We build industrial robots and sell them through dealers who equip car-body lines.
Those dealers need a floor-mounted six-axis robot arm that arrives complete with its spot-welding gun.

1. We expect to sell 500 a year. It is a middle-priced machine: cost matters, but not at the expense of line stoppages.
2. It carries 166 kg at the tool flange, gun included, with the centre of gravity up to 250 mm out from the flange and 150 mm off its axis. The flange follows ISO 9409-1-125-6-M10.
3. The wrist centre reaches at least 2.4 m from the base axis, and the robot works all the way round, with no blind sector.
4. The three main axes turn at 100°/s or more, the wrist axes at 150°/s or more. The forearm roll and the tool turn at least ±180°, and the wrist bends at least ±100°.
5. It returns to a taught point within ±0.2 mm.
6. The gun presses with at least 3 kN continuously, opens 100 mm, and welds 300 mm in from a panel's edge. It takes 16 mm caps to ISO 5821.
7. Nothing may hang or loop beside the forearm and wrist where it could catch in a body opening.
8. The customer's separate cabinet supplies 200 V three-phase and the welding current, 500 V at 1 kHz and up to 200 A. Cooling water comes at 3 bar. Protection is IP54.
9. Robot and gun together weigh no more than 1,200 kg. The base and its connectors fit on 900 × 1,100 mm of concrete floor.
10. The robot keeps its axis positions through a year unpowered in a dealer's store.
11. A dealer's fitter can change any arm motor without taking the joint apart.

**Design reasoning**

**What 166 kg at full stretch asks**

The links are 1,100 mm from shoulder to elbow and 1,240 mm from elbow to wrist, with a 190 mm rise at the elbow. With the shoulder 300 mm ahead of the base axis and the lower arm leaning 80° forward, the wrist reaches 300 + 1,100 × sin 80° + √(1,240² + 190²) = 2,638 mm.

The flange is 275 mm from the wrist centre, so the load can hang 525 mm out and 150 mm aside. J5, and J4 with the wrist bent, then hold 166 × 9.81 × 0.546 = 0.89 kN m, and an estimated 0.05 of the wrist itself. J3 holds 166 × 9.81 × 1.80 = 2.9 kN m of payload and an estimated 1.1 of links. J2, leaning 80° forward, holds 166 × 9.81 × 2.88 = 4.7 kN m and an estimated 4.2 of links.

**Taking the weight off the shoulder**

A J2 drive that held 8.9 kN m alone would need a much larger reducer and motor. A counterweight would add mass and swing behind the robot. I use a 35 kN nitrogen spring, pinned inside the lower arm and to a bracket on the turret. Its line passes close to the J2 axis when the arm is upright, so leaning far either way compresses it. At 80° forward its lever is 118 mm, which gives 35 × 0.118 = 4.1 kN m and leaves about 4.8 for the drive. At 45° payload and links still ask about 7.5, but the lever is only 60 mm, which leaves about 5.4.

The J3 motor could sit at the shoulder and work through a parallel link. That would take 57 kg of motor and reducer off the elbow, worth 0.6 kN m at J2, but the link would add joints and limit how far the arm folds. The motor goes on the elbow.

**Six drives from three motors**

Cycloidal reducers suit the repeatability target, and their main bearings also carry the joints. Each continuous rating below is the lesser of motor × ratio × 0.85 and the reducer's own limit.

- J1: 26 N m through 98/22 gears and 39:1, limited by the reducer to 3,136 N m. At its 7,840 N m peak, a stretched arm of an estimated 2,700 kg m² reaches 125°/s in about 0.75 s.
- J2: 30 N m through 201:1, limited to 4,900 N m.
- J3: 26 N m through 185:1, limited to 3,700 N m.
- J4: 9.55 N m through 2:1 gears and 63:1, 1,023 N m.
- J5: the same motor through a 2:1 belt and 63:1, limited to 980 N m.
- J6: the same motor through a 2:1 belt, a mitre pair and 42:1, limited to 500 N m. The load asks 244.

J2 is closest to the motors' 4,000 rpm: 115/6 × 201 = 3,850. The J4 reducer also carries forearm, wrist and load, an estimated 281 kg, as a tilting moment. It sits about 0.19 m ahead of J3, so the moment is about 4.0 − 281 × 9.81 × 0.19/1,000 = 3.5 kN m, and the reducer is ordered on taper rollers for 3.92. At J2, fifteen M16 screws at about 120 kN each hold 15 × 120 × 0.12 × 0.084 = 18 kN m by friction, against a 12.25 peak.

**Getting cables and water to the gun**

An outside hose package is cheap and easy to change, but it is exactly what catches in a body opening. The lines therefore run inside, and that shapes the joints. J1 and J4 have offset motors and spur gears, so that their centres stay open. The J5 and J6 motors lie across the forearm and drive belts in a single cheek. Long concentric shafts from the elbow would have filled J4.

The bundle passes J4 in a 56 mm liner, leaves the forearm's side window under covers, enters the wrist along J5 and goes down through J6. A mitre pair beside the duct takes the J6 drive round the cables. The bundle is held at the elbow, in the forearm and at the foot of J6. J4 twists it by 210° over 0.67 m, or 313° a metre. J5 and J6 together twist it by 325° over 1.1 m, or 295° a metre. Torsion cables for 360° a metre take both.

**A full turn that still has a stop**

A fixed peg with its buffers would block about 14° on each side. The peg here slides 66 mm each way in a track on the base, so J1 stops just past ±180°. J2 and J3 meet urethane buffers just past their ranges.

**Iron below, aluminium beyond the elbow**

Each kilogram at the wrist costs J2 about 23 N m. Elbow housing, forearm and wrist are therefore A356, and base, turret and lower arm are ductile iron. At 500 a year, cored sand castings give closed, hollow shapes without the many seams of a weldment. They need draft, 3 mm of stock on machined faces and openings for the core prints. Reducer bores and faces are milled afterwards.

Turned parts cover the J4 ring, tubes and shafts. Guards and harness brackets are laser-cut sheet, folded where needed. Motors, reducers, gas spring, mitre gears, belts, gun actuator and transformer are bought.

**The gun**

A screw actuator swings between two 19 mm plates of 7075 and pushes a pair of levers. Its lever about the pivot is 240 mm, and that of the electrodes 445, so 7 kN at the rod gives 7 × 240/445 = 3.8 kN at the caps. A 70 mm stroke opens them about 125 mm. Phenolic plates and sleeves insulate both arms from the frame. Four flexible copper ropes carry current to the moving arm. In the arms, water wets only copper and brass.

**Building and servicing it**

The turret goes on the base with its J1 reducer already fitted. J2, the lower arm and the uncharged spring follow, then the elbow. Forearm and wrist are built up on a bench. The gun is also a bench unit, held by three screws and two pull dowels.

Each motor leaves with its pinion, gear or pulley through its own pilot hole; the J1 pinion, for example, is 72 mm across and the opening 80 mm at its narrowest. The J5 and J6 motors come out of the forearm's side window, once the covers are off and the cable bundle is eased aside. The brake leaves with the motor, so the arm must be propped first. A prop can slip or be forgotten, so before release J2 and J3 each get a locking pin across the joint, and a sign glued beside the motor calls for it. The holes line up with the lower arm 30° forward and the forearm level: at J2 through the arm's heel and a lug on the turret, 237 mm from the axis, and at J3 through the arm's ear and the elbow housing, 168 mm from it. To hold 8.9 and 4.0 kN m the pins take 38 and 24 kN, which bends 20 mm of steel to about 380 MPa, half the yield of quenched 42CrMo4. Two such pins, 150 mm long with a head and a spring cotter, are to come in a box with the robot, but aren't in the model yet. A hoist brings a dead joint to its pin, with the brake released; J4 to J6 are first turned until the load hangs at rest. Two cells on a board in the base keep the encoder counts.

**Check against the brief**

- Payload: met by the drives of J1 and J6. J4 and J5 aren't shown: 0.94 kN m against 1.02 and 0.98 rests on an estimated wrist and leaves out the motors beside the J4 axis, so both must be summed from the modelled masses. The tilting moments on the main bearings other than J4's are to be worked out and tested. J2 and J3 exceed their continuous ratings with the forearm stretched out level and the gun pointing outward: about 5.4 kN m against 4.9 at J2, with the lower arm 45° forward, and about 4.0 against 3.7 at J3. Both limits are the reducers', for life in motion, and don't apply to an arm that stands still. The peaks are 12.25 and 9.25, so both can pass through such poses, but full payload there stays open: the reducers' life must be worked out for the buyer's weld cycles, still to be asked for, and larger reducers fitted if it falls short. Standing there takes at most 5,400/201 = 27 N m of the J2 motor's 30 and 4,000/185 = 22 of the J3 motor's 26, as friction only helps; the motors' heat is to be tested.
- Flange: met, six M10 on a 125 mm circle round an 80 mm pilot.
- Reach and full turn: met, 2,638 mm and ±180°.
- Speeds: met, 115°/s at the slowest main axis and 173°/s at the slowest wrist axis.
- Wrist ranges: met, ±210°, ±120° and ±205°.
- Repeatability: to be tested. The forearm's side window, 170 mm high, costs it stiffness.
- Gun: met, 3.8 kN, about 125 mm of opening and about 370 mm of depth. The caps are the 16 mm ISO type.
- Nothing to catch: met at forearm and wrist. Leads and hoses still loop beside the gun itself. A sleeved harness loops at shoulder and elbow, and bends tightest at the ends of J2 and J3. Its life is to be tested.
- Supplies: met for power, with 40 A poles for at most 35 A a motor in continuous duty and 200 A poles for the welding current. Water isn't shown: what 14 l/min loses in the 9 mm hoses, socket blocks and gun must be worked out against the 3 bar.
- IP54: to be tested. Gear chambers, motors, plugs and board box are sealed, but the covers only guard.
- Mass: met, 1,050 kg.
- Floor area: met, about 760 × 965 mm.
- A year in store: estimated at 14,000 hours, to be tested.
- Motor change: met at J1 to J4, for J4 with the socket block behind the motor unscrewed and moved aside, and for J2 and J3 with the locking pin in, which must still be added to the robot's parts. To be tested at J5 and J6, where the cable bundle crosses the window.
- Cost: not costed; castings, machining and bought parts must be quoted for 500 a year.
- Line stoppages: not estimated; the lives of reducers, belts and harness must be worked out first.

A full-speed crash, 0.5 × 2,700 × 2.18² = 6,400 J, bends the J1 peg, which is then replaced. This is still open: peg, guide screws and stop block must be calculated to stop the arm even so, and the buyer asked about the replacement. The J6 motor must also correct for every J5 move.

design.py (build123d, millimetres) builds the pieces and their assembly, and ends with product, the parts list, where each made piece names the folder of its shop programs. Its other words: bodies: what moves as one, the first standing still; joins: how the copies of a body hold; joints: a tree, each at 0 in the pose drawn; stops: copies that meet at the end of a range; loops: pins that close a linkage; couples: gears, screws, belts and cables; followers: pushed along until they touch; cables: drawn only; order: each copy with the way it comes from, and how far; show: about six seconds of the product at work; stands: false if it is held, hung or bolted down; mounted: what a wall, door or bench holds; pushed: stays until it is moved on; in_place: wound, tied or threaded where it sits; yearly: how many are made in a year; spec: the ratings, loads, sizes and flows of such a product; drives: what moves each axis; tools: tool points with their payload; unit: two parts of one bought reducer or screw; tolerances: datums, sizes and fits that matter, by piece. Part 1 of 5:

FILE: design.py
"""Six-axis spot-welding robot of the 166 kg class, with a hollow wrist and a pivoting servo gun."""
import functools
import math
from dataclasses import dataclass, replace

from build123d import *


CUT = Mode.SUBTRACT
STOCK, DRAFT, FIT, PRESS, LEAD = 3, 2, 0.03, 0.03, 0.6  # machining stock, draft, play of a pilot, interference, lead-in
SNUG, TIGHT, SPIGOT_PLAY, LIP = 0.02, 0.08, 0.15, 1.8  # interference of an inner ring and play of an outer one, interference of a thin tube, play of a large pilot, preload of an output seal's lip
SHEET, PLATE, HEAVY_PLATE = 3.04, 4.76, 9.53  # boxes, brackets, brackets that a hand leans on
CORD, GLAND_DEEP, GLAND_WIDE = 2, 1.6, 2.65  # O-rings squeezed by 20 percent, ISO 3601-2
SPOT_FACE, EDGE_BREAK = 1.5, 0.3  # depth of a screw's seat in a cast cover, chamfer on milled edges that a hand meets
CLINCH_HOLE, CLINCH_NUT = 6.4, (8.7, 2)  # self-clinching nut M5
PITCH = {3: 0.5, 5: 0.8, 6: 1, 8: 1.25, 10: 1.5, 12: 1.75, 16: 2, 20: 2.5, 24: 3}
TAP_DRILL = {3: 2.5, 5: 4.2, 6: 5, 8: 6.8, 10: 8.5, 12: 10.2, 16: 14, 24: 21}
CLEARANCE = {3: 3.2, 5: 5.5, 6: 6.6, 8: 9, 10: 11, 12: 13.5, 16: 17.5, 20: 22}
HEAD = {3: 5.5, 5: 8.5, 6: 10, 8: 13, 10: 16, 12: 18, 16: 24, 20: 30}
COUNTERBORE = {5: 10, 6: 11, 8: 14, 10: 18, 12: 20, 16: 26, 20: 42}
NUT = {8: (13, 6.8), 16: (24, 14.8), 20: (24, 5)}  # across flats, height; M20 is a thin lock nut
HEX_KEY = {3: 2.5, 5: 4, 6: 5, 8: 6, 10: 8, 12: 10, 16: 14, 20: 17}
WAYS = {"+X": (1, 0, 0), "-X": (-1, 0, 0), "+Y": (0, 1, 0), "-Y": (0, -1, 0), "+Z": (0, 0, 1), "-Z": (0, 0, -1)}
FIRST_AXIS = {"+Z": "+X", "-Z": "+Y", "+X": "+Y", "-X": "+Z", "-Y": "+X", "+Y": "+Z"}


def facing(way, x=0, y=0, z=0):
    """A work plane. Its sketches are in (x, y) facing +Z, (y, z) facing +X and (x, z) facing -Y, and swapped facing the other way."""
    return Location(Plane((x, y, z), WAYS[FIRST_AXIS[way]], WAYS[way]))


def up(z):
    return Pos(0, 0, z)


def polar(radius, angle):
    return radius * math.cos(math.radians(angle)), radius * math.sin(math.radians(angle))


def ring(d, count, start=0):
    return [polar(d / 2, start + 360 * k / count) for k in range(count)]


def four(u, v, u0=0, v0=0):
    return [(u0 + a, v0 + b) for a in (-u, u) for b in (-v, v)]


def mirrored(half):
    """An outline from its half on one side of the first axis."""
    return [*half, *((p[0], -p[1], *p[2:]) for p in reversed(half))]


HERE, FLIP, SIDE, FRONT = Location(), Rot(180, 0, 0), facing("+X"), facing("-Y")


@dataclass
class Holes:
    """Like holes, drilled from the plane `at` to `depth` at full diameter."""
    at: Location
    points: list
    d: float
    depth: float
    tap: int = 0
    tap_depth: float = 0
    pitch: float = 0
    flat: bool = False
    ream: bool = False


def tapped(at, points, size, depth, pitch=0, drilled=0):
    return Holes(at, points, size - pitch if pitch else TAP_DRILL[size], drilled or depth + 2 * (pitch or PITCH[size]), size, depth, pitch)


def within(place, *holes):
    """Holes of a link, as seen from the piece that stands at `place` on it."""
    return [replace(h, at=place.inverse() * h.at) for h in holes]


@dataclass
class Seat:
    """A milled bore or face. Its floor is the plane `at`; `size` is a diameter or (length, width); a pilot has a lead-in."""
    at: Location
    size: object
    high: float = STOCK + 1
    pilot: bool = False
    through: bool = False


SCREW_SETS = []


@dataclass(eq=False)
class Screws:
    """ISO 4762 screws of class 12.9 on a body. Their heads bear on the plane `at`, and they pass `grip` before they meet their thread.
    All go in with a locking compound, which also seals the holes that open into a gear chamber."""
    name: str
    body: str
    size: int
    length: int
    grip: float
    at: Location
    points: list
    finish: str = "blackened steel"

    def __post_init__(self):
        SCREW_SETS.append(self)
        self.names = [f"{self.name}-{k + 1}" for k in range(len(self.points))]
        self.places = [FRAME[self.body] * self.at * Pos(*p) for p in self.points]

    def clear(self, depth=None, start=0):
        return Holes(self.at * up(-start), self.points, CLEARANCE[self.size], (depth or self.grip) + 0.5)

    def sunk(self, depth):
        return Holes(self.at * up(depth), self.points, COUNTERBORE[self.size], depth, flat=True)

    def clinched(self):
        return Holes(self.at * up(-self.grip), self.points, CLINCH_HOLE, SHEET + 1)

    def tapped(self, through=0):
        return tapped(self.at * up(-self.grip), self.points, self.size, (through or self.length - self.grip) + 2 * PITCH[self.size])


@dataclass(frozen=True)
class Reducer:
    """A two-stage cycloidal reducer. z = 0 is the seat of its case flange, and the carrier's face looks along +z."""
    d: int
    flange: int
    case: int
    spigot: int
    nose: int
    carrier: int
    face: int
    bore: int
    crank_circle: int
    crank_gear: int
    face_ring: int
    torque: int
    input_bearing: tuple = ()
    race: int = 0
    moment: int = 0


@dataclass(frozen=True)
class Motor:
    """An AC servomotor with brake and encoder. z = 0 is the face of its flange, and the shaft looks along +z."""
    square: int
    flange: int
    pilot: float
    circle: int
    screw: int
    shaft: int
    shoulder: int
    tip: int
    key: int
    stator: int
    brake: int
    encoder: int
    torque: float
    kilowatts: float
    kilos: int


J2_OUT, J2_HIGH, LOWER_ARM, ELBOW_RISE, FOREARM, WRIST_DROP = 300, 650, 1100, 190, 1240, 275
SWING, LEAN, WRIST_BEND, GUN_TURN = -14, 18, 90, -18
J2_BACK, J2_FORWARD, J3_RAISE, J3_FOLD = 60, 80, 95, 75  # from upright, and from square to the lower arm: together they swing the forearm 155 degrees each way from level
TURRET = Rot(0, 0, SWING)
SHOULDER = Pos(0, -J2_OUT, J2_HIGH)
ARM = TURRET * SHOULDER * Rot(-LEAN, 0, 0)
ELBOW = ARM * up(LOWER_ARM) * Rot(LEAN, 0, 0)
WRIST = ELBOW * Pos(0, -FOREARM, ELBOW_RISE)
GUN = WRIST * up(-WRIST_DROP) * Rot(0, 0, 90 + GUN_TURN)
FRAME = {"base": HERE, "arm": ARM, "gun": GUN, "jaw": GUN, "actuator": GUN,
         **dict.fromkeys(("turret", "J1 input", "J1 rotor", "J2 rotor"), TURRET),
         **dict.fromkeys(("elbow", "J3 rotor", "J4 rotor"), ELBOW),
         **dict.fromkeys(("forearm", "wrist", "J5 rotor", "J6 rotor", "J6 transfer"), WRIST)}
CREAM, SLATE, BLACK, SILVER, WHITE = "#e9e4d4 paint", "#3d4252 paint", "#131419 paint", "#b4b8c6 paint", "#f0f0f2 paint"
CENTRE = [(0, 0)]

# Drives
RV1 = Reducer(424, 32, 350, 22, 66, 300, 80, 96, 214, 84, 202, 3136, (100, 125, 13))
RV2 = Reducer(320, 40, 268, 24, 58, 236, 70, 44, 132, 96, 122, 4900)
RV3 = Reducer(266, 32, 230, 22, 50, 184, 60, 44, 108, 72, 102, 3700)
RV4 = Reducer(252, 36, 222, 24, 44, 176, 52, 68, 128, 36, 164, 1176, (75, 95, 10), 208, 3920)
RV5 = Reducer(216, 20, 176, 14, 36, 148, 44, 52, 106, 30, 139, 980, (60, 78, 10))
RV6 = Reducer(188, 18, 152, 14, 34, 128, 42, 52, 100, 24, 77, 500, (60, 78, 10))
BIG = Motor(176, 18, 114.3, 200, 12, 32, 4, 48, 10, 130, 175, 215, 26, 5.5, 24)
LONG = replace(BIG, stator=150, brake=195, encoder=235, torque=30, kilowatts=6.3, kilos=27)  # J2
SMALL = Motor(130, 14, 110, 145, 8, 24, 6, 55, 8, 125, 165, 200, 9.55, 2, 10)
POWER, SIGNAL = 1, -1  # the sides of a motor on which its plugs stand: for power and brake, and for the encoder
MOTOR_PILOT, KEY_RISE, END_WASHER = 3, 3, 3
PILOT_DEEP = MOTOR_PILOT + GLAND_DEEP  # an O-ring lies under the motor's pilot
BELT_SETTING, NUT_BAR_WIDE = 6, 18  # the wrist motors slide this far in slots, to take the belts on and tension them
EFFICIENCY, MOTOR_PEAK, REDUCER_PEAK = 0.85, 3, 2.5
B6820, B6817, B16014, B6814, B6813, B6205, NEEDLES = (100, 125, 13), (85, 110, 13), (70, 110, 13), (70, 90, 10), (65, 85, 10), (25, 52, 15), (35, 45, 20)  # bore, outside, width
J1_SEAL, INPUT_SEAL, J4_SEAL, J5_SEAL, TRANSFER_SEAL, J6_SEAL, SHIM_RING = (85, 110, 12), (50, 70, 10), (65, 85, 10), (70, 78, 5), (30, 52, 7), (50, 58, 4), (45, 55, 1)
J1_MODULE, J1_PINION, J1_WHEEL, J4_MODULE, J4_PINION, J4_WHEEL, BACKLASH = 3, 22, 98, 2, 35, 70, 0.12
MITRE_MODULE, MITRE_TEETH, MITRE_FACE = 2.5, 32, 13
BELT_PITCH, BELT_WIDE, BELT_BACK, CORD_LINE, GROOVE, GROOVE_DEEP = 8, 15, 2.4, 0.69, 5.6, 3.6  # HTD 8M
SMALL_PULLEY, LARGE_PULLEY, PULLEY_WIDE = 22, 44, 16
J5_CENTRES, J6_CENTRES = 246.4, 387  # belts of 760 and 1040
RATIO = {"J1": 39, "J2": 201, "J3": 185, "J4": 63, "J5": 63, "J6": 42}
SLEEVE_SEAT, SLEEVE_SHOULDER, SLEEVE_END, SLEEVE_KEYWAY = 64, 48, 64, (8, 35)  # the keyed end of the J5 and J6 input gears
SLEEVE_ABUTMENT, END_FLOAT = 66, 0.2  # their other end stops on the inner ring of the reducer's input bearing, which at J6 takes the mitre wheel's thrust
J4_GEAR_SEAT, J4_GEAR_SHOULDER, J4_WHEEL_WIDE, J4_KEYWAY = 80, 68, 18, (10, 43)
J1_SEAT, J2_SEAT, J3_SEAT, J4_SEAT, J5_SEAT, J6_SEAT = 250, 24, 104, -182, -116, -208
RV1_AT = facing("-Z", z=J1_SEAT)
RV2_AT, RV2_OUT = SHOULDER * facing("+X", J2_SEAT), facing("+X", J2_SEAT)
RV3_AT, RV3_OUT = facing("+X", J3_SEAT), facing("+X", J3_SEAT, 0, LOWER_ARM)
RV4_AT, RV4_OUT = facing("-Y", 0, J4_SEAT, ELBOW_RISE), facing("-Y", 0, FOREARM + J4_SEAT)
RV5_AT = facing("+X", J5_SEAT) * Rot(0, 0, -90)
RV6_AT, RV6_OUT = facing("-Z", z=J6_SEAT), up(WRIST_DROP + J6_SEAT) * FLIP
J1_MOTOR_ANGLE, MOTOR_WALL, BELT_FACE = 113, -146, -158
M1_AT = Rot(0, 0, J1_MOTOR_ANGLE) * Pos(J1_MODULE * (J1_PINION + J1_WHEEL) / 2, 0, 365) * FLIP
M2_AT, M3_AT = RV2_AT * up(-96), RV3_AT * up(-94)
M4_AT = facing("-Y", 0, -60, ELBOW_RISE + J4_MODULE * (J4_PINION + J4_WHEEL) / 2) * Rot(0, 0, 90)
M5_AT, M6_AT = facing("-X", MOTOR_WALL, J5_CENTRES) * Rot(0, 0, 90), facing("-X", MOTOR_WALL, J6_CENTRES) * Rot(0, 0, 90)
J1_INPUT_AT, J1_ROTOR_AT = Rot(0, 0, J1_MOTOR_ANGLE) * up(J1_SEAT) * FLIP, M1_AT * Rot(0, 0, 180 / J1_PINION)
J1_WHEEL_SEAT, J1_WHEEL_WIDE, J1_WHEEL_WEB, J1_WHEEL_BORE = 69, 20, 11, 106
J1_WHEEL_AT = J1_INPUT_AT * FLIP * up(J1_WHEEL_SEAT)
J4_INPUT_AT, J6_INPUT_AT = RV4_AT * Rot(0, 0, 90), RV6_AT * Rot(0, 0, 180 / MITRE_TEETH)
ON_SLEEVE, SLEEVE_BEARING, SHAFT_SEAL_AT = FLIP * up(SLEEVE_SHOULDER), up(-40), up(PILOT_DEEP + INPUT_SEAL[2]) * FLIP
TRANSFER_AT, J6_MITRE_AT = facing("-X"), J6_INPUT_AT * up(J6_SEAT)
TRANSFER_BEARINGS, TRANSFER_ENDS, J6_PULLEY_SEAT = (56, 165), (34, 203), 184
KEY, KEY_SUNK, LOW_KEY, LOW_KEY_SUNK = (20, 8, 7), 4, (18, 8, 5), 3  # DIN 6885-1, and the low form of DIN 6885-3
KEYSEAT = (KEY[0] + 0.2, *KEY[1:])  # DIN 6885-1: the key has play at its ends
TRANSFER_KEYS, DRIVE_TUBE_KEY = [(25, 45.5), (24, 191.5)], (65, 88, LOW_KEY_SUNK)  # shaft, middle of the key

# Turned pieces of the drives, as (diameter, z, corner); a negative corner is a chamfer
J1_WHEEL_BLANK = [(J1_WHEEL_BORE, 0, -LEAD), (J1_MODULE * (J1_WHEEL + 2), 0), (J1_MODULE * (J1_WHEEL + 2), J1_WHEEL_WIDE), (250, J1_WHEEL_WIDE, -1), (250, J1_WHEEL_WEB, 4),
                  (J1_WHEEL_BORE, J1_WHEEL_WEB, -LEAD)]
J1_PINION_BLANK = [(BIG.shaft, 4, -LEAD), (54, 4, -1), (54, 19), (J1_MODULE * (J1_PINION + 2), 19), (J1_MODULE * (J1_PINION + 2), BIG.tip + 1), (BIG.shaft, BIG.tip + 1, -LEAD)]
J4_WHEEL_BLANK = [(J4_GEAR_SEAT, 0, -LEAD), (J4_MODULE * (J4_WHEEL + 2), 0), (J4_MODULE * (J4_WHEEL + 2), J4_WHEEL_WIDE), (J4_GEAR_SEAT, J4_WHEEL_WIDE, -LEAD)]
J4_PINION_BLANK = [(SMALL.shaft, 6, -LEAD), (42, 6, -1), (42, 34), (J4_MODULE * (J4_PINION + 2), 34), (J4_MODULE * (J4_PINION + 2), SMALL.tip + 1), (SMALL.shaft, SMALL.tip + 1, -LEAD)]
PULLEY_D = LARGE_PULLEY * BELT_PITCH / math.pi - 2 * CORD_LINE
J5_PULLEY_BLANK = [(SLEEVE_SEAT, 0, -LEAD), (PULLEY_D, 0), (PULLEY_D, PULLEY_WIDE), (SLEEVE_SEAT, PULLEY_WIDE, -LEAD)]
HUB_FACE = TRANSFER_BEARINGS[1] + B6205[2]  # the J6 pulley's hub clamps the bearing's inner ring
HUB_ENDS = HUB_FACE - J6_PULLEY_SEAT, TRANSFER_ENDS[1] + 1 - J6_PULLEY_SEAT
J6_PULLEY_BLANK = [(SMALL.shaft, HUB_ENDS[0], -LEAD), (36, HUB_ENDS[0], -1.5), (36, 0, 1), (PULLEY_D, 0), (PULLEY_D, PULLEY_WIDE), (48, PULLEY_WIDE, 1), (48, HUB_ENDS[1], -LEAD), (SMALL.shaft, HUB_ENDS[1], -LEAD)]
JOURNAL, TRANSFER_SHOULDER = B6205[0] + SNUG / 2, TRANSFER_BEARINGS[0] + B6205[2]
TRANSFER_SHAFT = [(0, TRANSFER_ENDS[0]), (JOURNAL, TRANSFER_ENDS[0], -LEAD), (JOURNAL, TRANSFER_SHOULDER), (TRANSFER_SEAL[0], TRANSFER_SHOULDER), (TRANSFER_SEAL[0], TRANSFER_BEARINGS[1], -1),
                  (JOURNAL, TRANSFER_BEARINGS[1]), (JOURNAL, HUB_FACE - 0.5), (SMALL.shaft + SNUG, HUB_FACE - 0.5), (SMALL.shaft + SNUG, TRANSFER_ENDS[1], -0.3), (0, TRANSFER_ENDS[1])]
DRIVE_TUBE_BEARING, DRIVE_TUBE_SLOT = 65, 17
DRIVE_TUBE = [(SLEEVE_SEAT, 0, -LEAD), (80, 0, -1), (80, 24, -3), (70, 24), (70, DRIVE_TUBE_BEARING), (B6813[0] + SNUG, DRIVE_TUBE_BEARING), (B6813[0] + SNUG, 99, -LEAD), (54, 99, -LEAD), (54, 19), (SLEEVE_SEAT, 19)]
MITRE_SET_AT = facing("-X", -38.5, 0, 72)
J1_TUBE = [(78, -30, -1.5), (85 + TIGHT, -30, -LEAD), (85 + TIGHT, 0), (88.9, 0), (88.9, 190, -1), (J1_SEAL[0], 190), (J1_SEAL[0], 222, -1.5), (78, 222, -1.5)]
J4_TUBE_AT, J4_TUBE_STOCK, J4_TUBE_BORE, J4_TUBE_LONG = RV4_AT * up(RV4.face) * FLIP, 66.675, 60.3, 170  # drawn tube of 2 5/8 x 1/8 inch
J4_TUBE = [(J4_TUBE_BORE, -19, -1), (J4_SEAL[0] + TIGHT, -19, -LEAD), (J4_SEAL[0] + TIGHT, 0), (J4_TUBE_STOCK, 0), (J4_TUBE_STOCK, 138), (J4_SEAL[0], 140),
           (J4_SEAL[0], J4_TUBE_LONG, -1), (J4_TUBE_BORE, J4_TUBE_LONG, -0.5)]
WRIST_TUBE = [(44.8, -19, -1), (49 + TIGHT, -19, -LEAD), (49 + TIGHT, 0), (50.8, 0), (50.8, 98), (INPUT_SEAL[0], 100), (INPUT_SEAL[0], 229, -1), (44.8, 229, -1)]  # keeps the cables off the fast gears
CAP_D, CAP_SEAT, CAP_BACK, CAP_SEAL, CAP_GLAND = 180, -28, -42, -42, 152.5  # its O-ring lies in its face, between the gear chamber and the screws
CAP_BEARING = CAP_SEAT - B16014[2]  # this bearing takes the pull of both belts
BEARING_CAP = [(B16014[1] + SNUG, CAP_SEAT, -LEAD), (CAP_D - SPIGOT_PLAY, CAP_SEAT, -LEAD), (CAP_D - SPIGOT_PLAY, CAP_BACK, -LEAD), (126, CAP_BACK), (106, CAP_SEAL - J5_SEAL[2]),
               (J5_SEAL[1], CAP_SEAL - J5_SEAL[2], -LEAD), (J5_SEAL[1], CAP_SEAL), (102, CAP_SEAL), (102, CAP_BEARING), (B16014[1] + SNUG, CAP_BEARING)]
RING_D, RING_FRONT, RING_BACK, RING_PILOT, WRIST_CHAMBER = 258, 45, -47, 196, 146
RING_CHAMBER, RING_BOSS, RING_BEARING, RING_BORE = (170, -45), (130, -64), -60, 104
RING_GLAND, RING_CORD = (212.5, 3.2, 2), 2.5  # middle, width and depth
J4_RING = [(RV4.d + 1, RING_FRONT, -0.5), (RING_D, RING_FRONT, -0.5), (RING_D, RING_BACK, -1), (RING_PILOT - SPIGOT_PLAY, RING_BACK), (RING_PILOT - SPIGOT_PLAY, RING_BACK - 4, -LEAD),
           (RING_BOSS[0], RING_BACK - 4, 2), (*RING_BOSS, -1), (RING_BORE, RING_BOSS[1], -0.5), (RING_BORE, RING_BEARING), (B6817[1] + SNUG, RING_BEARING), (B6817[1] + SNUG, RING_CHAMBER[1], -LEAD),
           (*RING_CHAMBER, 2), (RING_CHAMBER[0], -RV4.spigot - 1), (RV4.case, -RV4.spigot - 1), (RV4.case, 0, -1), (RV4.d + 1, 0)]
J6_COLLAR = [(RV6.d + 0.1, -27, -1), (208, -27, -4), (208, 42, -2), (162, 42, -LEAD), (162, RV6.flange), (RV6.d + 0.1, RV6.flange)]
COLLAR_AT, COLLAR_SLOT_AT, COLLAR_SLOT, COLLAR_SLOT_DEEP = RV6_AT * Rot(0, 0, 128), facing("+X", J6_COLLAR[1][0] / 2), (-6, 6, -12, 50, 5), 2
FLANGE_THICK, FLANGE_PILOT, FLANGE_CIRCLE = 25, 80, 125  # ISO 9409-1-125-6-M10
TOOL_FLANGE = [(FLANGE_PILOT, 0, -LEAD), (160, 0, -1), (160, FLANGE_THICK + 4, -1), (RV6.carrier, FLANGE_THICK + 4, -LEAD), (RV6.carrier, FLANGE_THICK), (49, FLANGE_THICK, -0.3), (49, 6), (FLANGE_PILOT, 6)]

# Screws of the drives
BETWEEN_CRANKS, J4_BOLT_RADIUS, J5_BOLT_RADIUS = [crank + step for crank in (0, 120, 240) for step in (30, 50, 70, 90)], 70, 60
J4_FLANGE_HOLES = ring(238, 16, 78.75)  # the first two lie in front of the J4 pinion, and end in the ring; the others go on into the elbow
J1_CASE = Screws("J1 case screw", "turret", 12, 55, RV1.flange, RV1_AT * up(RV1.flange), ring(390, 16))
J2_CASE = Screws("J2 case screw", "turret", 12, 60, RV2.flange, RV2_AT * up(RV2.flange), ring(294, 24, 7.5))
J3_CASE = Screws("J3 case screw", "elbow", 10, 50, RV3.flange, RV3_AT * up(RV3.flange), ring(249, 24, 7.5))
J4_CASE = Screws("J4 case screw", "elbow", 8, 60, RV4.flange, RV4_AT * up(RV4.flange), J4_FLANGE_HOLES[:2])
J5_CASE = Screws("J5 case screw", "forearm", 8, 35, RV5.flange, RV5_AT * up(RV5.flange), ring(196, 16, 11.25))
J6_CASE = Screws("J6 case screw", "wrist", 6, 55, 42, RV6_AT * up(42), ring(173, 12, 15))
J1_CARRIER = Screws("J1 carrier screw", "base", 16, 55, 30, RV1_AT * up(RV1.face + 30), ring(250, 18))
J2_CARRIER = Screws("J2 carrier screw", "arm", 16, 45, 20, RV2_OUT * up(RV2.face + 20), ring(168, 15, 12))
J3_CARRIER = Screws("J3 carrier screw", "arm", 16, 45, 22, RV3_OUT * up(RV3.face + 22), ring(134, 15))
J4_CARRIER = Screws("J4 carrier screw", "forearm", 10, 100, RV4.spigot + RV4.face, RV4_OUT * FLIP * up(RV4.spigot), [polar(J4_BOLT_RADIUS, a) for a in BETWEEN_CRANKS])
J5_CARRIER = Screws("J5 carrier screw", "wrist", 10, 80, RV5.spigot + RV5.face, RV5_AT * FLIP * up(RV5.spigot), [polar(J5_BOLT_RADIUS, a) for a in BETWEEN_CRANKS])
J6_CARRIER = Screws("J6 carrier screw", "gun", 8, 30, 16, RV6_OUT * up(RV6.face + 16), ring(100, 12, 15))
SMALL_DOWEL = 8, 20
DIAMOND_PLAY, DIAMOND_LAND, DIAMOND_WAIST = 0.02, 3 / 16, 5 / 8  # one diamond pin sets the angle of each link on its carrier, and gives 0.13 each way along the radius, so that the pilot alone centres it
CARRIER_DOWELS = {screws: at * Rot(0, 0, angle) * Pos(radius, 0, rv.face) for screws, at, rv, radius, angle in [
    (J1_CARRIER, RV1_AT, RV1, 125, 10), (J2_CARRIER, RV2_OUT, RV2, 108, 0), (J3_CARRIER, RV3_OUT, RV3, 83, 12),
    (J4_CARRIER, RV4_OUT, RV4, J4_BOLT_RADIUS, 0), (J5_CARRIER, RV5_AT, RV5, J5_BOLT_RADIUS, 0), (J6_CARRIER, RV6_OUT, RV6, 50, 0)]}
J1_MOTOR, J2_MOTOR, J3_MOTOR, J4_MOTOR, J5_MOTOR, J6_MOTOR = (
    Screws(f"J{k + 1} motor screw", body, motor.screw, length, motor.flange + wall, at * FLIP * up(motor.flange), ring(motor.circle, 4, 45))
    for k, (body, motor, at, length, wall) in enumerate([("turret", BIG, M1_AT, 35, 0), ("turret", LONG, M2_AT, 40, 0), ("elbow", BIG, M3_AT, 40, 0), ("elbow", SMALL, M4_AT, 25, 0),
                                                         *(("forearm", SMALL, at, 35, MOTOR_WALL - BELT_FACE) for at in (M5_AT, M6_AT))]))
MOTOR_HOLE = J5_MOTOR.points[0][0]
NUT_BARS_AT = [at * Pos(0, side * MOTOR_HOLE, MOTOR_WALL - BELT_FACE) for at in (M5_AT, M6_AT) for side in (-1, 1)]
J1_WHEEL_SCREWS = Screws("J1 gear screw", "J1 input", 8, 20, J1_WHEEL_WEB, J1_WHEEL_AT * up(J1_WHEEL_WEB), ring(130, 6))
INPUT_GEAR_END = 70
J1_END = Screws("J1 end screw", "J1 rotor", 8, 20, END_WASHER + 1, M1_AT * up(BIG.tip + 1 + END_WASHER), CENTRE)
J2_END, J3_END = (Screws(f"{j} end screw", f"{j} rotor", 8, 40, INPUT_GEAR_END - BIG.tip, at * up(INPUT_GEAR_END), CENTRE) for j, at in (("J2", M2_AT), ("J3", M3_AT)))
J4_END, J5_END, J6_END = (Screws(f"{j} end screw", f"{j} rotor", 8, 20, END_WASHER + 1, at * up(SMALL.tip + 1 + END_WASHER), CENTRE) for j, at in (("J4", M4_AT), ("J5", M5_AT), ("J6", M6_AT)))
PULLEY_END = Screws("Pulley end screw", "J6 transfer", 8, 16, END_WASHER + 1, TRANSFER_AT * up(TRANSFER_ENDS[1] + 1 + END_WASHER), CENTRE)
WASHERED_ENDS = [J1_END, J4_END, J5_END, J6_END, PULLEY_END]
J5_CAP = Screws("J5 cap screw", "forearm", 5, 20, 8.5, RV5_AT * FLIP * up(8.5 - CAP_SEAT), ring(165, 6, 15))
RING_SCREWS = Screws("J4 ring screw", "elbow", 8, 100, RV4.flange - RING_BACK, J4_CASE.at, J4_FLANGE_HOLES[2:])

# Base
FOOT_THICK, BLOCK_HIGH, NECK_HIGH, DECK = 32, 172, 190, J1_SEAT - RV1.face
FOOT = [(v, u, r) for u, v, r in mirrored([(-335, 168, 0), (-158, 374, 20), (-30, 348, 60), (30, 348, 60), (158, 382, 20), (335, 164, 0)])]
BASE_DRUM = [(0, 20), (492, 20), (490, FOOT_THICK + 1), (460, FOOT_THICK + 5, 14), (450, BLOCK_HIGH + 6, 6), (433, BLOCK_HIGH + 7), (430, 214, 2), (416, 214, 2), (414, 202), (362, 202, 4), (358, DECK + 9), (0, DECK + 9)]
BASE_ROOM = [(0, -10), (424, -10), (412, DECK - 32, 20), (0, DECK - 32)]
BASE_BLOCK, BLOCK_ROOM = (-181, 181, -364, -100, 8), [(-160, -343, 14), (160, -343, 14), (160, -172, 10), (64, -232, 160), (-64, -232, 160), (-160, -172, 10)]
DATUM_PAD = (-128, 152, -368, -340, 3)
BASE_NECK, NECK_ROOM, NECK_ROOF = (-172, 172, 120, 370, 12), (-148, 148, 120, 420, 14), DECK - 26
ANCHORS = Screws("Anchor bolt", "base", 20, FOOT_THICK + 1, FOOT_THICK + 1, up(FOOT_THICK + 1), four(220, 200) + four(332, 128))  # drawn down to the floor
LIFTING_HOLES = [(-135, -322), (135, -322)]
JACKING_HOLES, ACCESSORY_HOLES = four(276, 164), [(-135, -208), (135, -208)]
DRAIN_WAY, DRAIN_PLUG = Rot(0, 0, 200), (16, 1.5, 10)  # J1's grease leaves at its lowest point, between two carrier screws
DRAIN_AT = DRAIN_WAY * facing("+X", 222, 0, DECK - 15)
STOP_ANGLE, STOP_RADIUS, PEG_TRAVEL, GUIDE_THICK, BUFFER = 8, 265, 66, 19.05, (40, 15)
PEG_AT = Rot(0, 0, STOP_ANGLE) * Pos(0, STOP_RADIUS, NECK_HIGH)  # the peg slides aside on a long shoe in a greased track, so that J1 makes a full turn
SHOE_HALF, PEG_HALF, LIP_HALF, TRACK_DEEP, LIP_PLAY = 45, 20, 26, 10, 1.2
STOP_PEG = [(v, u, r) for u, v, r in mirrored([(-TRACK_DEEP, SHOE_HALF, 1), (24, SHOE_HALF, 4), (44, PEG_HALF, 12), (95, PEG_HALF, 3)])]
PEG_BUFFERS_AT = [PEG_AT * facing(way, z=75) * up(PEG_HALF) for way in ("+X", "-X")]
PEG_GUIDE = (-136, 136, -46, 47, 14)
GUIDE_SCREWS = Screws("Peg guide screw", "base", 10, 40, GUIDE_THICK, PEG_AT * up(GUIDE_THICK), four(100, 36) + four(40, 36))
BOX_HALF, BOX_BACK, BOX_FLOOR = 178, 523, 38
TUB, TUB_ROOM, TUB_FLANGE, TUB_DEEP, TUB_POSTS = (-67, 67, -45, 45, 15), (-57, 63, -41, 41, 11), 5, 52, 42  # the sealed box under the battery lid
HOOD_AT, BACK_AT, LID_AT = facing("-Z", z=NECK_HIGH + SHEET), facing("-Y", y=BOX_BACK), Pos(85, 445, NECK_HIGH + SHEET + TUB_FLANGE)
HOOD_SIDE = [(BOX_BACK, 158, 4), (245, 158, 6), (245, 10, 4), (330, 10)]
LID, LID_GROOVE, TUB_AT = (-80, 80, -62, 62, 8), (-69, 69, -47, 47, 17), LID_AT * FLIP
GLAND_THREAD, GLAND_HIGH, GLANDS_AT = (20, 1.5, 12), 22, [LID_AT * facing("-X", TUB[0] + 3, y, -25) for y in (15, -15)]  # from the inlet, to the encoders
GROMMET_AT, GROMMET_HOLE = facing("+X", BOX_HALF, 285, 78), 30
HOOD_SCREWS = Screws("Hood screw", "base", 6, 16, SHEET, up(NECK_HIGH + SHEET), [(-130, 350), (0, 350), (130, 350)])
BACK_RIGHT = Screws("Right plate screw", "base", 5, 10, SHEET, facing("+X", BOX_HALF), [(497, 75), (497, 155)], CREAM)
BACK_LEFT = Screws("Left plate screw", "base", 5, 10, SHEET, facing("-X", -BOX_HALF), [p[::-1] for p in BACK_RIGHT.points], CREAM)
LID_SCREWS = Screws("Lid screw", "base", 5, 16, PLATE + TUB_FLANGE, LID_AT * up(PLATE), four(68, 52))
INLETS, INLET_HOLES, INLET_WINDOW = [(122, 116), (-60, 116)], four(27, 52), (-19, 19, -41, 41, 4)  # robot harness, welding services
INLET_SCREWS = Screws("Inlet screw", "base", 5, 12, 6, facing("+Y", y=BOX_BACK + 6), [(z + v, x + u) for x, z in INLETS for u, v in INLET_HOLES])
UNIONS_AT, UNION_LONG = [facing("+Y", -135, BOX_BACK, z) for z in (90, 140)], 24  # the plant's cooling water comes and goes here
CLINCHES_AT = [at * up(-screws.grip - SHEET) * FLIP for screws in (INLET_SCREWS, BACK_RIGHT, BACK_LEFT, LID_SCREWS) for at in screws.places]
EARTHS_AT = [Pos(30, 340, NECK_ROOF) * FLIP, Pos(-120, 455, BOX_FLOOR + SHEET) * Rot(0, 0, 90)]  # on spots of the base and the connector plate that are masked from paint
EARTH_LUG, TOOTHED_WASHER = (1.5, 26), (8.4, 15, 0.8)
EARTH_STACK = EARTH_LUG[0] + TOOTHED_WASHER[2]
EARTH_SCREW = Screws("Base earth screw", "base", 8, 16, EARTH_STACK, EARTHS_AT[0] * up(EARTH_STACK), CENTRE, "zinc steel")
PLATE_EARTH = Screws("Plate earth screw", "base", 8, 16, EARTH_STACK + SHEET, EARTHS_AT[1] * up(EARTH_STACK), CENTRE, "zinc steel")
BOARD, BOARD_THICK, BOARD_HOLES = (-55, 55, -36, 36, 8), 1.6, four(49, 30)
TRUNK_PLUG, ENCODER_PLUGS = (-44, 0), [*((x, -30) for x in (-30, -10, 10, 30)), *((x, 30) for x in (-20, 0, 20))]  # J1 to J6, and the gun
TRUNK_PAIRS = [(TRUNK_PLUG[0], TRUNK_PLUG[1] + 4 * (k - 3.5)) for k in range(8)]  # the supply and the seven serial pairs
CELL_HOLDERS = [(-4, -9.5), (-4, 9.5)]
CELL_HOLDER_HOLES = Holes(up(BOARD_THICK), [(x + u, y + v) for x, y in CELL_HOLDERS for u, v in ((2.75, 6), (49.25, -6))], 2.65, BOARD_THICK + 0.5)
BASE_BOARD_AT = LID_AT * Pos(sum(TUB_ROOM[:2]) / 2, 0, -TUB_POSTS)
BASE_BOARD = Screws("Base board screw", "base", 3, 6, BOARD_THICK, BASE_BOARD_AT * up(BOARD_THICK), BOARD_HOLES)
CABINET_AT = Pos(985, 552, 27) * Rot(0, 0, 32) * SIDE  # where the floor conduit reaches the control cabinet, which is left out

# Turret
PLATFORM_LOW, PLATFORM_TOP, PLATFORM_SIDE, APRON_LOW, TURRET_DECK, CHEEK_BACK = 300, 362, 236, 322, 385, -80
TURRET_DRUM = [(0, J1_SEAT - STOCK), (420, J1_SEAT - STOCK), (420, PLATFORM_LOW, 4), (464, PLATFORM_LOW, 6), (464, PLATFORM_TOP, 12), (306, PLATFORM_TOP, 6), (300, TURRET_DECK, 6), (0, TURRET_DECK)]
SHOULDER_BARREL = [(0, CHEEK_BACK), (360, CHEEK_BACK, 18), (360, 45, 60), (336, 84, 4), (0, 84)]
BARREL_POCKET = [(246, -90), (322, -90), (318, -26, 10), (262, -26, 10)]
CHEEK_WEB = [(-478, 640), (-460, 488, 30), (-410, 405, 120), (-330, 356, 120), (-215, 330), (-112, 330), (-122, 640)]
CHEEK_LEDGE, CHEEK_HOLE_AT = (-468, -445, 488, 502, 5), Pos(-62, -415, 415) * Rot(38, 0, 0) * FRONT
CHEEK_POCKET = [(-440, 500, 8), (-392, 424, 60), (-318, 388, 40), (-145, 388, 12), (-145, 520, 8), (-296, 446, 190)]
INNER_WEB = [(-305, 340), (-116, 340), (-140, 610), (-305, 610)]
WEB_ROOM = [(-268, 364, 8), (-176, 364, 10), (-152, 389, 10), (-100, 389), (-100, 548), (-150, 526, 30), (-212, 476, 100), (-268, 460, 8)]
APRON = [(-74, -150), (-74, -296, 10), (55, -296, 10), (55, -362, 6), (PLATFORM_SIDE + STOCK, -362, 6), (PLATFORM_SIDE + STOCK, -20), (100, -20)]
GEAR_CHAMBER, SCALLOPS = [(0, 240), (324, 240), (324, 296, 10), (400, 322, 10), (400, 343, 8), (0, 343)], ring(440, 16, 11.25)
LOWER_PIVOT, UPPER_PIVOT, SPRING_PLANE, PIN, PIN_TIP, LUG_FACE, LUG_D = (-320, 425), (60, 192), 203, NEEDLES[0], 25, 170, 80
BRACKET_THICK, PIN_HEAD, NEEDLE_SEAL, THRUST_RING, NIPPLE_SUNK = 38, (62, 6), (35, 45, 4), (36, 49, 2.5), 5
BRACKET_AT = facing("+X", PLATFORM_SIDE, *LOWER_PIVOT)
BRACKET = [(-68, 102, 52), (-46, -40, 60), (-14, -102, 8), (166, -106, 8), (180, -66, 12)]
BRACKET_RIB = [(20, -30), (160, -71, 4), (163, -60, 4), (28, -12)]
BRACKET_SCREWS = Screws("Bracket screw", "turret", 12, 45, 24, BRACKET_AT * up(24), [(14, -84), (58, -84), (102, -84), (146, -84)], CREAM)
BRACKET_DOWELS, DOWEL = [(36, -84), (124, -84)], (16, 32)  # they take the spring's thrust in shear, and the second has a diamond head
LOWER_PIN_AT = BRACKET_AT * up(BRACKET_THICK - 3)
LOWER_SHOULDER = LUG_FACE + 0.2 - LOWER_PIN_AT.position.X
LOWER_PIN = [(0, -150), (PIN_TIP - FIT, -150, -1), (PIN_TIP - FIT, LOWER_SHOULDER), (PIN - FIT, LOWER_SHOULDER, -1), (PIN - FIT, 0), (PIN_HEAD[0], 0, -0.5), (*PIN_HEAD, -1), (0, PIN_HEAD[1])]
PIN_SCREWS = Screws("Pin screw", "turret", 5, 16, PIN_HEAD[1], LOWER_PIN_AT * up(PIN_HEAD[1]), ring(49, 3, 90))
EYE_D, EYE_WIDE, EYE_NECK, EYE_TOP, ROD_STUD = 116, 60, 62, 86, (24, 36)
NEEDLE_SEAT, NEEDLE_DEEP = NEEDLES[1] - PRESS, NEEDLES[2] + NEEDLE_SEAL[2]
NEEDLE_SPACER = (38.1, 44.45, 0, EYE_WIDE - 2 * NEEDLE_DEEP)  # the rod eye's two bearings are pressed against it, and take their grease from its bore
SPRING_D, SPRING_ROD, SPRING_LONG, SPRING_TRAVEL, SPRING_HALF = 124, 48, 150, (-80, 20), 63
STOP_AT = Rot(0, 0, STOP_ANGLE) * facing("-Y", 0, -STOP_RADIUS, APRON_LOW)
STOP_THICK, STOP_HALF = 46, 28
STOP_BLOCK = [(v, u, r) for u, v, r in mirrored([(0, 100, 2), (-26, 100, 8), (-26, STOP_HALF, 10), (-70, STOP_HALF, 4)])]
STOP_SCREWS = Screws("Stop screw", "turret", 16, 40, 16, STOP_AT * facing("-Y", y=-16), [(-72, 0), (72, 0)])
GUARD_AT, SHELF_AT, BOW_AT, SHELF_TOP = facing("+X", 76), facing("-X", PLATFORM_SIDE + HEAVY_PLATE), facing("-X", 15), 346
GUARD = [(75, 410, 10), (140, 440, 20), (140, 600, 20), (48, 600, 8), (48, 440, 30), (-24, 440, 30), (-24, 575, 8), (-62, 560, 14)]
GUARD_SCREWS = Screws("Guard screw", "turret", 8, 20, PLATE, up(TURRET_DECK + PLATE), [(112, -38), (112, 38)])
SHELF_LEG = [(288, 235, 12), (288, 140), (303, -52, 8), (328, -52, 8), (328, 90, 20)]
SHELF = [(235, 30), (350, 105, 20), (350, 285, 6), (305, 285, 6), (305, 230, 6), (238, 205, 6), (205, 120), (140, 47, 6)]
SHELF_SCREWS = Screws("Shelf screw", "turret", 8, 25, HEAVY_PLATE, facing("+X", PLATFORM_SIDE + HEAVY_PLATE), [(-32, 316), (48, 316)])
BOW = [(470, 335, 200), (575, 292, 200), (690, 215, 160), (735, 110, 8), (705, 104, 8), (664, 198, 140), (562, 265, 180), (462, 305, 180)]
BOW_SCREWS = Screws("Bow screw", "turret", 6, 16, HEAVY_PLATE, up(SHELF_TOP + HEAVY_PLATE), [(-22, 318), (-22, 338)])
TURRET_BLOCK_AT, TURRET_BLOCK = Pos(105, 272, SHELF_TOP), (-76, 76, -35, 35, 12, 60)
TURRET_BLOCK_SCREWS = Screws("Turret block screw", "turret", 6, 25, HEAVY_PLATE, TURRET_BLOCK_AT * FLIP * up(HEAVY_PLATE), [(-45, 0), (45, 0)])
HARNESS, HOOD_D, HOOD_LONG = 58, 68, 45  # the harness leaves each socket block through a hood that points along its loop
TURRET_HOOD_AT, TURRET_OUTLET = TURRET_BLOCK_AT * Pos(38, 0, TURRET_BLOCK[5]) * Rot(0, 0, -63), up(100) * Rot(0, 100, 0)
HOOD_FOOT_SCREWS = Screws("Harness hood screw", "turret", 5, 20, 6, TURRET_HOOD_AT * Rot(0, 0, 103) * up(6), ring(80, 2), "zinc steel")

# Lower arm: sections as (z, x from, x to, y from, y to, corner)
ARM_ROWS = [(-170, 92, 285, -226, 276, 45), (-40, 92, 285, -226, 276, 45), (90, 92, 285, -226, 271, 45), (200, 92, 283, -212, 253, 48), (310, 94, 280, -160, 238, 50),
            (430, 102, 280, -127, 230, 50), (560, 117, 284, -99, 222, 50), (700, 135, 291, -78, 208, 48), (850, 155, 298, -59, 187, 46), (990, 163, 300, -66, 156, 46), (1125, 164, 296, -84, 92, 46)]
ARM_WALL, ARM_PLATE, J2_FACE, J3_FACE, HUB_TOP = 14, 114, 88, 158, 131
ARM_FOOT = [(-270, 210), (-135, -65), (0, -140), (85, -122), (310, 32), (310, -200), (-270, -200)]
ARM_SKIRT = [(-300, -200), (-300, 96), (-215, 146, 90), (-48, 116, 500), (70, 80, 500), (170, 26, 200), (320, 8), (320, -200)]
SHOULDER_HUB = [(0, J2_FACE - STOCK), (310, J2_FACE - STOCK), (310, 110, 8), (256, HUB_TOP, 4), (0, HUB_TOP)]
ELBOW_HUB = [(0, J3_FACE - STOCK), (270, J3_FACE - STOCK), (270, 186, 60), (206, 292), (0, 292)]
HUB_POCKET, HEAD_POCKET, HEAD_SLOPE = 202, 162, 21
HEAD_AT = up(LOWER_ARM) * Rot(LEAN, 0, 0) * facing("+X", 248) * Rot(-HEAD_SLOPE, 0, 0)
SHOULDER_COVER_AT, SHOULDER_COVER_D, ELBOW_COVER = facing("+X", HUB_TOP), 248, (-98, 98, -120, 120, 97)
SHOULDER_SCREWS = Screws("Shoulder cover screw", "arm", 5, 12, SHEET, SHOULDER_COVER_AT * up(SHEET), ring(226, 6, 15), CREAM)
ELBOW_SCREWS = Screws("Elbow cover screw", "arm", 5, 12, SHEET, HEAD_AT * up(SHEET), [*four(80, 56), (0, 108), (0, -108)], CREAM)
KEEPER_AT, KEEPER = facing("+X", 288, *UPPER_PIVOT), (-40, 40, -40, 40, 16)
KEEPER_SCREWS = Screws("Keeper screw", "arm", 6, 16, PLATE, KEEPER_AT * up(PLATE), four(25, 25), SLATE)
FORK, PIN_JOURNAL = [SPRING_PLANE + side * (SPRING_HALF + 3) - KEEPER_AT.position.X for side in (-1, 1)], 52  # the spring lies between a milled boss and the pin's head
UPPER_PIN = [(0, -181), (PIN_TIP - FIT, -181, -1), (PIN_TIP - FIT, FORK[0]), (PIN - FIT, FORK[0], -1), (PIN - FIT, FORK[1]), (PIN_JOURNAL - FIT, FORK[1], -LEAD), (PIN_JOURNAL - FIT, -0.2, -1), (0, -0.2)]
STOP_PLANE, STOP_BEYOND, HEEL, HEEL_AT = 104, 1.5, (205, 268, 0, 48, 5), SIDE * Rot(0, 0, -9)  # the arm's front edge and its heel each meet a buffer squarely, just past the ends of J2
FRONT_EDGE_AT = SIDE * Pos(*ARM_FOOT[1]) * Rot(0, 0, math.degrees(math.atan2(ARM_FOOT[0][1] - ARM_FOOT[1][1], ARM_FOOT[0][0] - ARM_FOOT[1][0])))
J2_BUFFERS_AT = [SHOULDER * Rot(angle, 0, 0) * at * facing(way, along, 0, STOP_PLANE) * up(-BUFFER[1])
                 for angle, at, way, along in ((J2_FORWARD + STOP_BEYOND, FRONT_EDGE_AT, "-Y", 110), (-J2_BACK - STOP_BEYOND, HEEL_AT, "+Y", 240))]
UPPER_PAD_AT, LOWER_PAD_AT = facing("+X", 301, 84, 768) * Rot(0, 0, 10), facing("+X", 286, 124, 305) * Rot(0, 0, 4)
UPPER_PAD, LOWER_PAD, CLAMP_STEP, CLAMP_HOLES, CLAMP_RISE = (-54, 54, -76, 76, 6), (-62, 54, -32, 32, 6), 60, 42, 34
UPPER_CLAMPS = Screws("Upper clamp screw", "arm", 6, 20, PLATE + 4, UPPER_PAD_AT * up(PLATE + 4), four(CLAMP_HOLES, CLAMP_STEP))
LOWER_CLAMPS = Screws("Lower clamp screw", "arm", 6, 20, PLATE + 4, LOWER_PAD_AT * up(PLATE + 4), [(-CLAMP_HOLES, 0), (CLAMP_HOLES, 0)])
CLAMPS_AT = [LOWER_PAD_AT * up(PLATE), UPPER_PAD_AT * Pos(0, -CLAMP_STEP, PLATE), UPPER_PAD_AT * Pos(0, CLAMP_STEP, PLATE)]
TIES = 60, 100, 240  # on the harness, above the lowest clamp
J3_STOP_PLANE, J3_BEYOND, EAR_RADIUS, SPUR_RADIUS, SPUR_ANGLE = 130, 1, 165, 220, -73  # an ear behind the elbow hub and a spur under it each meet a buffer on the elbow, just past the ends of J3
J3_AXIS, EAR_RIM, EAR_SIDES = up(LOWER_ARM) * SIDE, EAR_RADIUS + BUFFER[0] / 2, (122, 160, 200)
EAR, EAR_TOOTH = [(96, -130), (EAR_RIM, -30, 40), (EAR_RIM, 48, 8), (145, 62), (96, 84)], [(145, BUFFER[1], 2), (EAR_RIM, BUFFER[1]), (EAR_RIM, 48, 8), (145, 62)]
SPUR_AT, SPUR = Rot(0, 0, SPUR_ANGLE) * facing("+X", SPUR_RADIUS), [(0, 166), (0, 110, 4), (-30, 110, 10), (-100, 166)]
ARM_BOSS_AT, ARM_FRONT_HOLE_AT, ARM_FOOT_HOLE_AT = facing("+X", 282, 25, 432), Pos(218, -92, 607) * Rot(-9, 0, 0) * FRONT, facing("+X", 118, -111, 144)

# Elbow
ELBOW_FRONT, ELBOW_BACK, ELBOW_RIM = J4_SEAT - RING_BACK, -78, 152
J4_SEAL_AT = facing("+Y", 0, ELBOW_BACK - J4_SEAL[2], ELBOW_RISE)
ELBOW_BARREL = [(0, 7), (236, 7), (236, 50, 8), (280, 70, 12), (280, ELBOW_RIM + STOCK, 6), (0, ELBOW_RIM + STOCK)]
RIM_HOLE_AT = SIDE * Rot(0, 0, 157) * facing("+X", 140, 0, 129)

ELBOW_DRUM = [(0, ELBOW_FRONT - STOCK), (RING_D, ELBOW_FRONT - STOCK), (RING_D, ELBOW_BACK, 15), (0, ELBOW_BACK)]
ELBOW_WEB, LIFTING_EYE = [(-100, 60), (-100, 252), (-20, 236, 80), (82, 248, 42), (88, 140, 40), (112, 60)], (40, 200)
ELBOW_CHIN, CHIN_SIDES = [(-60, -14), (-223, -14, 6), (-223, 26, 14), (-150, 56, 20), (-128, 56), (-128, 100), (-60, 100)], (-20, 93)
CHIN_ROOM, CRANK_CORE = [(-122, -30), (-211, -30), (-211, 18, 8), (-150, 44, 12), (-122, 46, 12), (-96, 58, 6)], [(0, 36), (164, 36, 10), (168, 66), (0, 66)]
CHIN_BOSS_AT, CHIN_BOSS = (-152, 50), [(0, -12), (72, -12, 4), (70, 14, 4), (50, 14, 2), (46, 3, 3), (0, 3)]
FOLD_LUG_AT, RAISE_LUG_AT = SIDE * Rot(0, 0, -J3_FOLD - J3_BEYOND), SIDE * Rot(0, 0, SPUR_ANGLE + J3_RAISE + J3_BEYOND) * Pos(0, BUFFER[1])  # the spur passes outside the one, and the ear inside the other
J3_BUFFERS_AT = [FOLD_LUG_AT * facing("+Y", EAR_RADIUS, 0, J3_STOP_PLANE), RAISE_LUG_AT * facing("-Y", SPUR_RADIUS, 0, J3_STOP_PLANE)]
FOLD_SIDES, RAISE_SIDES, LUG_TOP = (78, 106), (68, 118), J3_STOP_PLANE + BUFFER[0] / 2  # each lug is a head on a lower foot
FOLD_LUG, FOLD_FOOT = [(120, 0), (EAR_RIM + 1, 0, 2), (EAR_RIM + 1, -36, 12), (120, -56)], [(120, -20), (EAR_RIM + 1, -20), (EAR_RIM + 1, 16, 20), (100, 90)]
RAISE_LUG, RAISE_FOOT = [(198, 0), (242, 0, 2), (242, 40, 10), (198, 64)], [(120, -44), (198, 0), (242, 0, 2), (242, 40, 10), (198, 64), (150, 88, 20), (90, 80)]
# Locking holes: with the lower arm 30 degrees forward and the forearm level, a loose 20 mm pin goes through heel and lug at J2, and through ear and elbow at J3, before a motor leaves
LOCK_LEAN, LOCK_HOLE, J2_LOCK, J3_LOCK = 30, 20.5, (236, 25), (165, 34)
J2_LUG_AT, J2_LUG_BACK, J2_LUG_FACE = SHOULDER * Rot(LOCK_LEAN, 0, 0) * HEEL_AT, 38, 82
J2_LUG, J2_LUG_FOOT = [(150, -28), (262, -2, 26), (262, 52, 26), (140, 76)], [(150, -20), (206, -8, 6), (206, 56, 6), (140, 68)]
TURRET_LOCK, ELBOW_LOCK, *ARM_LOCKS = (Holes(at, CENTRE, LOCK_HOLE, deep + 0.5) for at, deep in (
    (J2_LUG_AT * Pos(*J2_LOCK, J2_LUG_FACE), J2_LUG_FACE - J2_LUG_BACK), (SIDE * Rot(0, 0, LOCK_LEAN) * Pos(*J3_LOCK, RAISE_SIDES[1]), RAISE_SIDES[1] - RAISE_SIDES[0]),
    (HEEL_AT * Pos(*J2_LOCK, STOP_PLANE - 16) * FLIP, 36), (J3_AXIS * Pos(*J3_LOCK, EAR_SIDES[0]) * FLIP, EAR_SIDES[2] - EAR_SIDES[0])))
SIGN, SIGNS_AT = (-38, 38, -9, 9, 3), [TURRET * M2_AT * Pos(0, 101, 0) * FLIP, ELBOW * M3_AT * Pos(0, -101, -3) * FLIP]  # beside the flanges of the J2 and J3 motors
JUNCTION_AT, JUNCTION_TOP, JUNCTION_LOW = facing("+Y", y=-230), 12, -148
JUNCTION_SIDE = [(JUNCTION_TOP, 86, 4), (-60, 86, 140), (-139, 165, 4)]
JUNCTION_RIGHT = Screws("Right box screw", "elbow", 6, 16, SHEET, facing("+X", CHIN_SIDES[1] + SHEET), [(-200, 0), (-164, 0)], CREAM)
JUNCTION_LEFT = Screws("Left box screw", "elbow", 6, 16, SHEET, facing("-X", CHIN_SIDES[0] - SHEET), [p[::-1] for p in JUNCTION_RIGHT.points], CREAM)
JUNCTION_GROMMET_AT = facing("-X", CHIN_SIDES[0] - SHEET, -185, -62)
USER_BLOCK_AT, USER_BLOCK = Pos(sum(CHIN_SIDES) / 2, -180, JUNCTION_LOW + SHEET), (-28, 28, -36, 36, 8, 105)  # sealed sockets for a user's sensors and valves
USER_BLOCK_SCREWS = Screws("User block screw", "elbow", 5, 12, SHEET, USER_BLOCK_AT * FLIP * up(SHEET), [(0, -24), (0, 24)], CREAM)
FRONT_GUIDE_AT, REAR_GUIDE_AT = facing("-Y", y=ELBOW_FRONT), facing("-X", -70)
FRONT_GUIDE = [(50, 380, 20), (112, 345, 12), (112, 290, 6), (88, 290), (38, 322, 60)]
FRONT_FIN = [(380, 35), (362, 60, 10), (368, 105, 12), (346, 132, 10), (322, 132, 6)]
REAR_GUIDE = [(384, -60), (460, 160), (474, 165, 4), (474, 228, 8), (432, 232, 8), (408, 188, 10), (372, 232, 10), (160, 232, 10), (140, 120, 40)]
GUIDE_WINDOW = [(250, -20, 14), (345, -20, 14), (385, 130, 14), (250, 130, 14)]
FRONT_GUIDE_SCREWS = Screws("Front guide screw", "elbow", 8, 20, PLATE, FRONT_GUIDE_AT * up(PLATE), [(-30, 348), (30, 348)], "zinc steel")
REAR_GUIDE_SCREWS = Screws("Rear guide screw", "elbow", 8, 20, PLATE, facing("+Y", y=ELBOW_BACK + PLATE), [(168, -102), (212, -102)], "zinc steel")
ELBOW_BLOCK_AT, ELBOW_BLOCK = facing("+X", -70, 198, 228), (-30, 30, -66, 66, 14, 185)
ELBOW_BLOCK_SCREWS = Screws("Elbow block screw", "elbow", 8, 25, PLATE, ELBOW_BLOCK_AT * FLIP * up(PLATE), [(0, -42), (0, 42)])
ELBOW_HOOD_AT, ELBOW_OUTLET = ELBOW_BLOCK_AT * Pos(0, 32, ELBOW_BLOCK[5]) * Rot(0, 0, 180), up(35) * Rot(0, 64, 0)

# Forearm, about the wrist centre: sections as (y, z from, z to, x from, x to, corner)
J4_FACE, WINDOW_FACE, FOREARM_WALL, J4_END_WALL = FOREARM + J4_SEAT - RV4.face + 4, 78, 10, 42
FOREARM_ROWS = [(10, -112, 112, -153, 74, 42), (100, -120, 120, -153, 74, 42), (190, -124, 124, -153, 74, 42), (280, -125, 125, -153, 74, 42), (370, -125, 124, -153, 74, 43),
                (450, -118, 119, -152, 75, 50), (525, -104, 111, -140, 82, 68), (595, -98, 106, -116, 92, 88), (665, -108, 108, -105, 99, 97), (735, -118, 118, -104, 103, 100),
                (800, -110, 110, -105, 105, 102), (870, -107, 107, -107, 107, 104), (940, -108, 108, -108, 108, 105), (J4_FACE + STOCK, -110, 110, -110, 110, 107)]
WRIST_CHEEK = [(0, BELT_FACE - STOCK), (192, BELT_FACE - STOCK), (232, -134, 14), (232, J5_SEAT + STOCK), (0, J5_SEAT + STOCK)]
WRIST_ROOM = mirrored([(-20, 150), (212, 150), (128, 5)])  # the wrist swings 120 degrees each way in it
SIDE_WINDOW = mirrored([(174, 52, 10), (196, 85, 10), (500, 85, 84)])
WINDOW_RIM = mirrored([(150, 30, 4), (194, 106, 10), (440, 106, 60), (470, 50)])
BELT_PAD = mirrored([(20, 92), (482, 92, 46)])
BELT_DOME, BELT_FLANGE, BELT_HIGH, COVER_WALL = mirrored([(-70, 70, 69), (459, 70, 22)]), mirrored([(-74, 74, 73), (40, 74), (66, 90, 20), (478, 90, 44)]), 65, 4
BELT_COVER_AT, BELT_FLANGE_THICK = facing("-X", BELT_FACE) * Rot(0, 0, 90), 6
BELT_SCREWS = Screws("Belt cover screw", "forearm", 5, 16, BELT_FLANGE_THICK - SPOT_FACE, BELT_COVER_AT * up(BELT_FLANGE_THICK - SPOT_FACE), [*four(150, 81, 236), (236, 81), (236, -81)])
MOTOR_COVER_AT, MOTOR_COVER_HIGH = facing("+X", WINDOW_FACE), 90
MOTOR_COVER = [(170, 28, 8), (170, -106, 8), (212, -150, 8), (362, -150, 8), (362, 28, 8)]
MOTOR_COVER_LUG = (196, 266, -182, -126, 6)
MOTOR_COVER_SCREWS = Screws("Motor cover screw", "forearm", 5, 25, 15, MOTOR_COVER_AT * up(15), [(215, -96), (275, -96), (335, -96)])
CARRIER_AT, CARRIER_THICK = facing("+X", 107), 8
COVER_CARRIER = [(-126, -130, 10), (-29, -130), (-29, -166, 6), (69, -166, 6), (72, -120), (72, -50, 10), (166, -50, 6), (166, 34, 6), (72, 34, 10), (72, 98, 10), (-126, 98, 10)]
CARRIER_BLOCK, CARRIER_WINDOW, CARRIER_BOSS = (-27, 67, -164, -134, 6), (-45, 58, -35, 55, 30), (132, 167, -32, 30, 8)
CARRIER_BLOCK_HIGH, CARRIER_BLOCK_HOLES = 62, [(8, -149), (32, -149)]
CARRIER_SCREWS = Screws("Cover carrier screw", "forearm", 8, 25, CARRIER_THICK, CARRIER_AT * up(CARRIER_THICK), [(150, -21), (150, 19)])
CABLE_COVER_AT, CABLE_COVER_HIGH, TUNNEL_HIGH = CARRIER_AT * up(CARRIER_THICK), 62, 54
CABLE_COVER_FOOT, CABLE_COVER_TOP, CABLE_TUNNEL = (-128, 74, -132, 100, 8), (-54, 68, -129, 97, 8), (50, 168, -52, 36, 7)
CABLE_COVER_SCREWS = Screws("Cable cover screw", "forearm", 5, 20, 12, CABLE_COVER_AT * up(12), [(-30, -108), (46, -108), (-30, 76), (46, 76)])

# Wrist
WRIST_FACE, WRIST_SIDE, MITRE_ROOM = J5_SEAT + RV5.face - 4, 62, 88
DUCT_FACE, DUCT_PILOT, DUCT_GLAND, DUCT_FLAT = WRIST_SIDE - 5, (94, 10), 50.5, -28  # the duct shuts the mitre gears' grease chamber and leads the cables past it
DUCT_SHOULDER = DUCT_FACE - DUCT_PILOT[1]
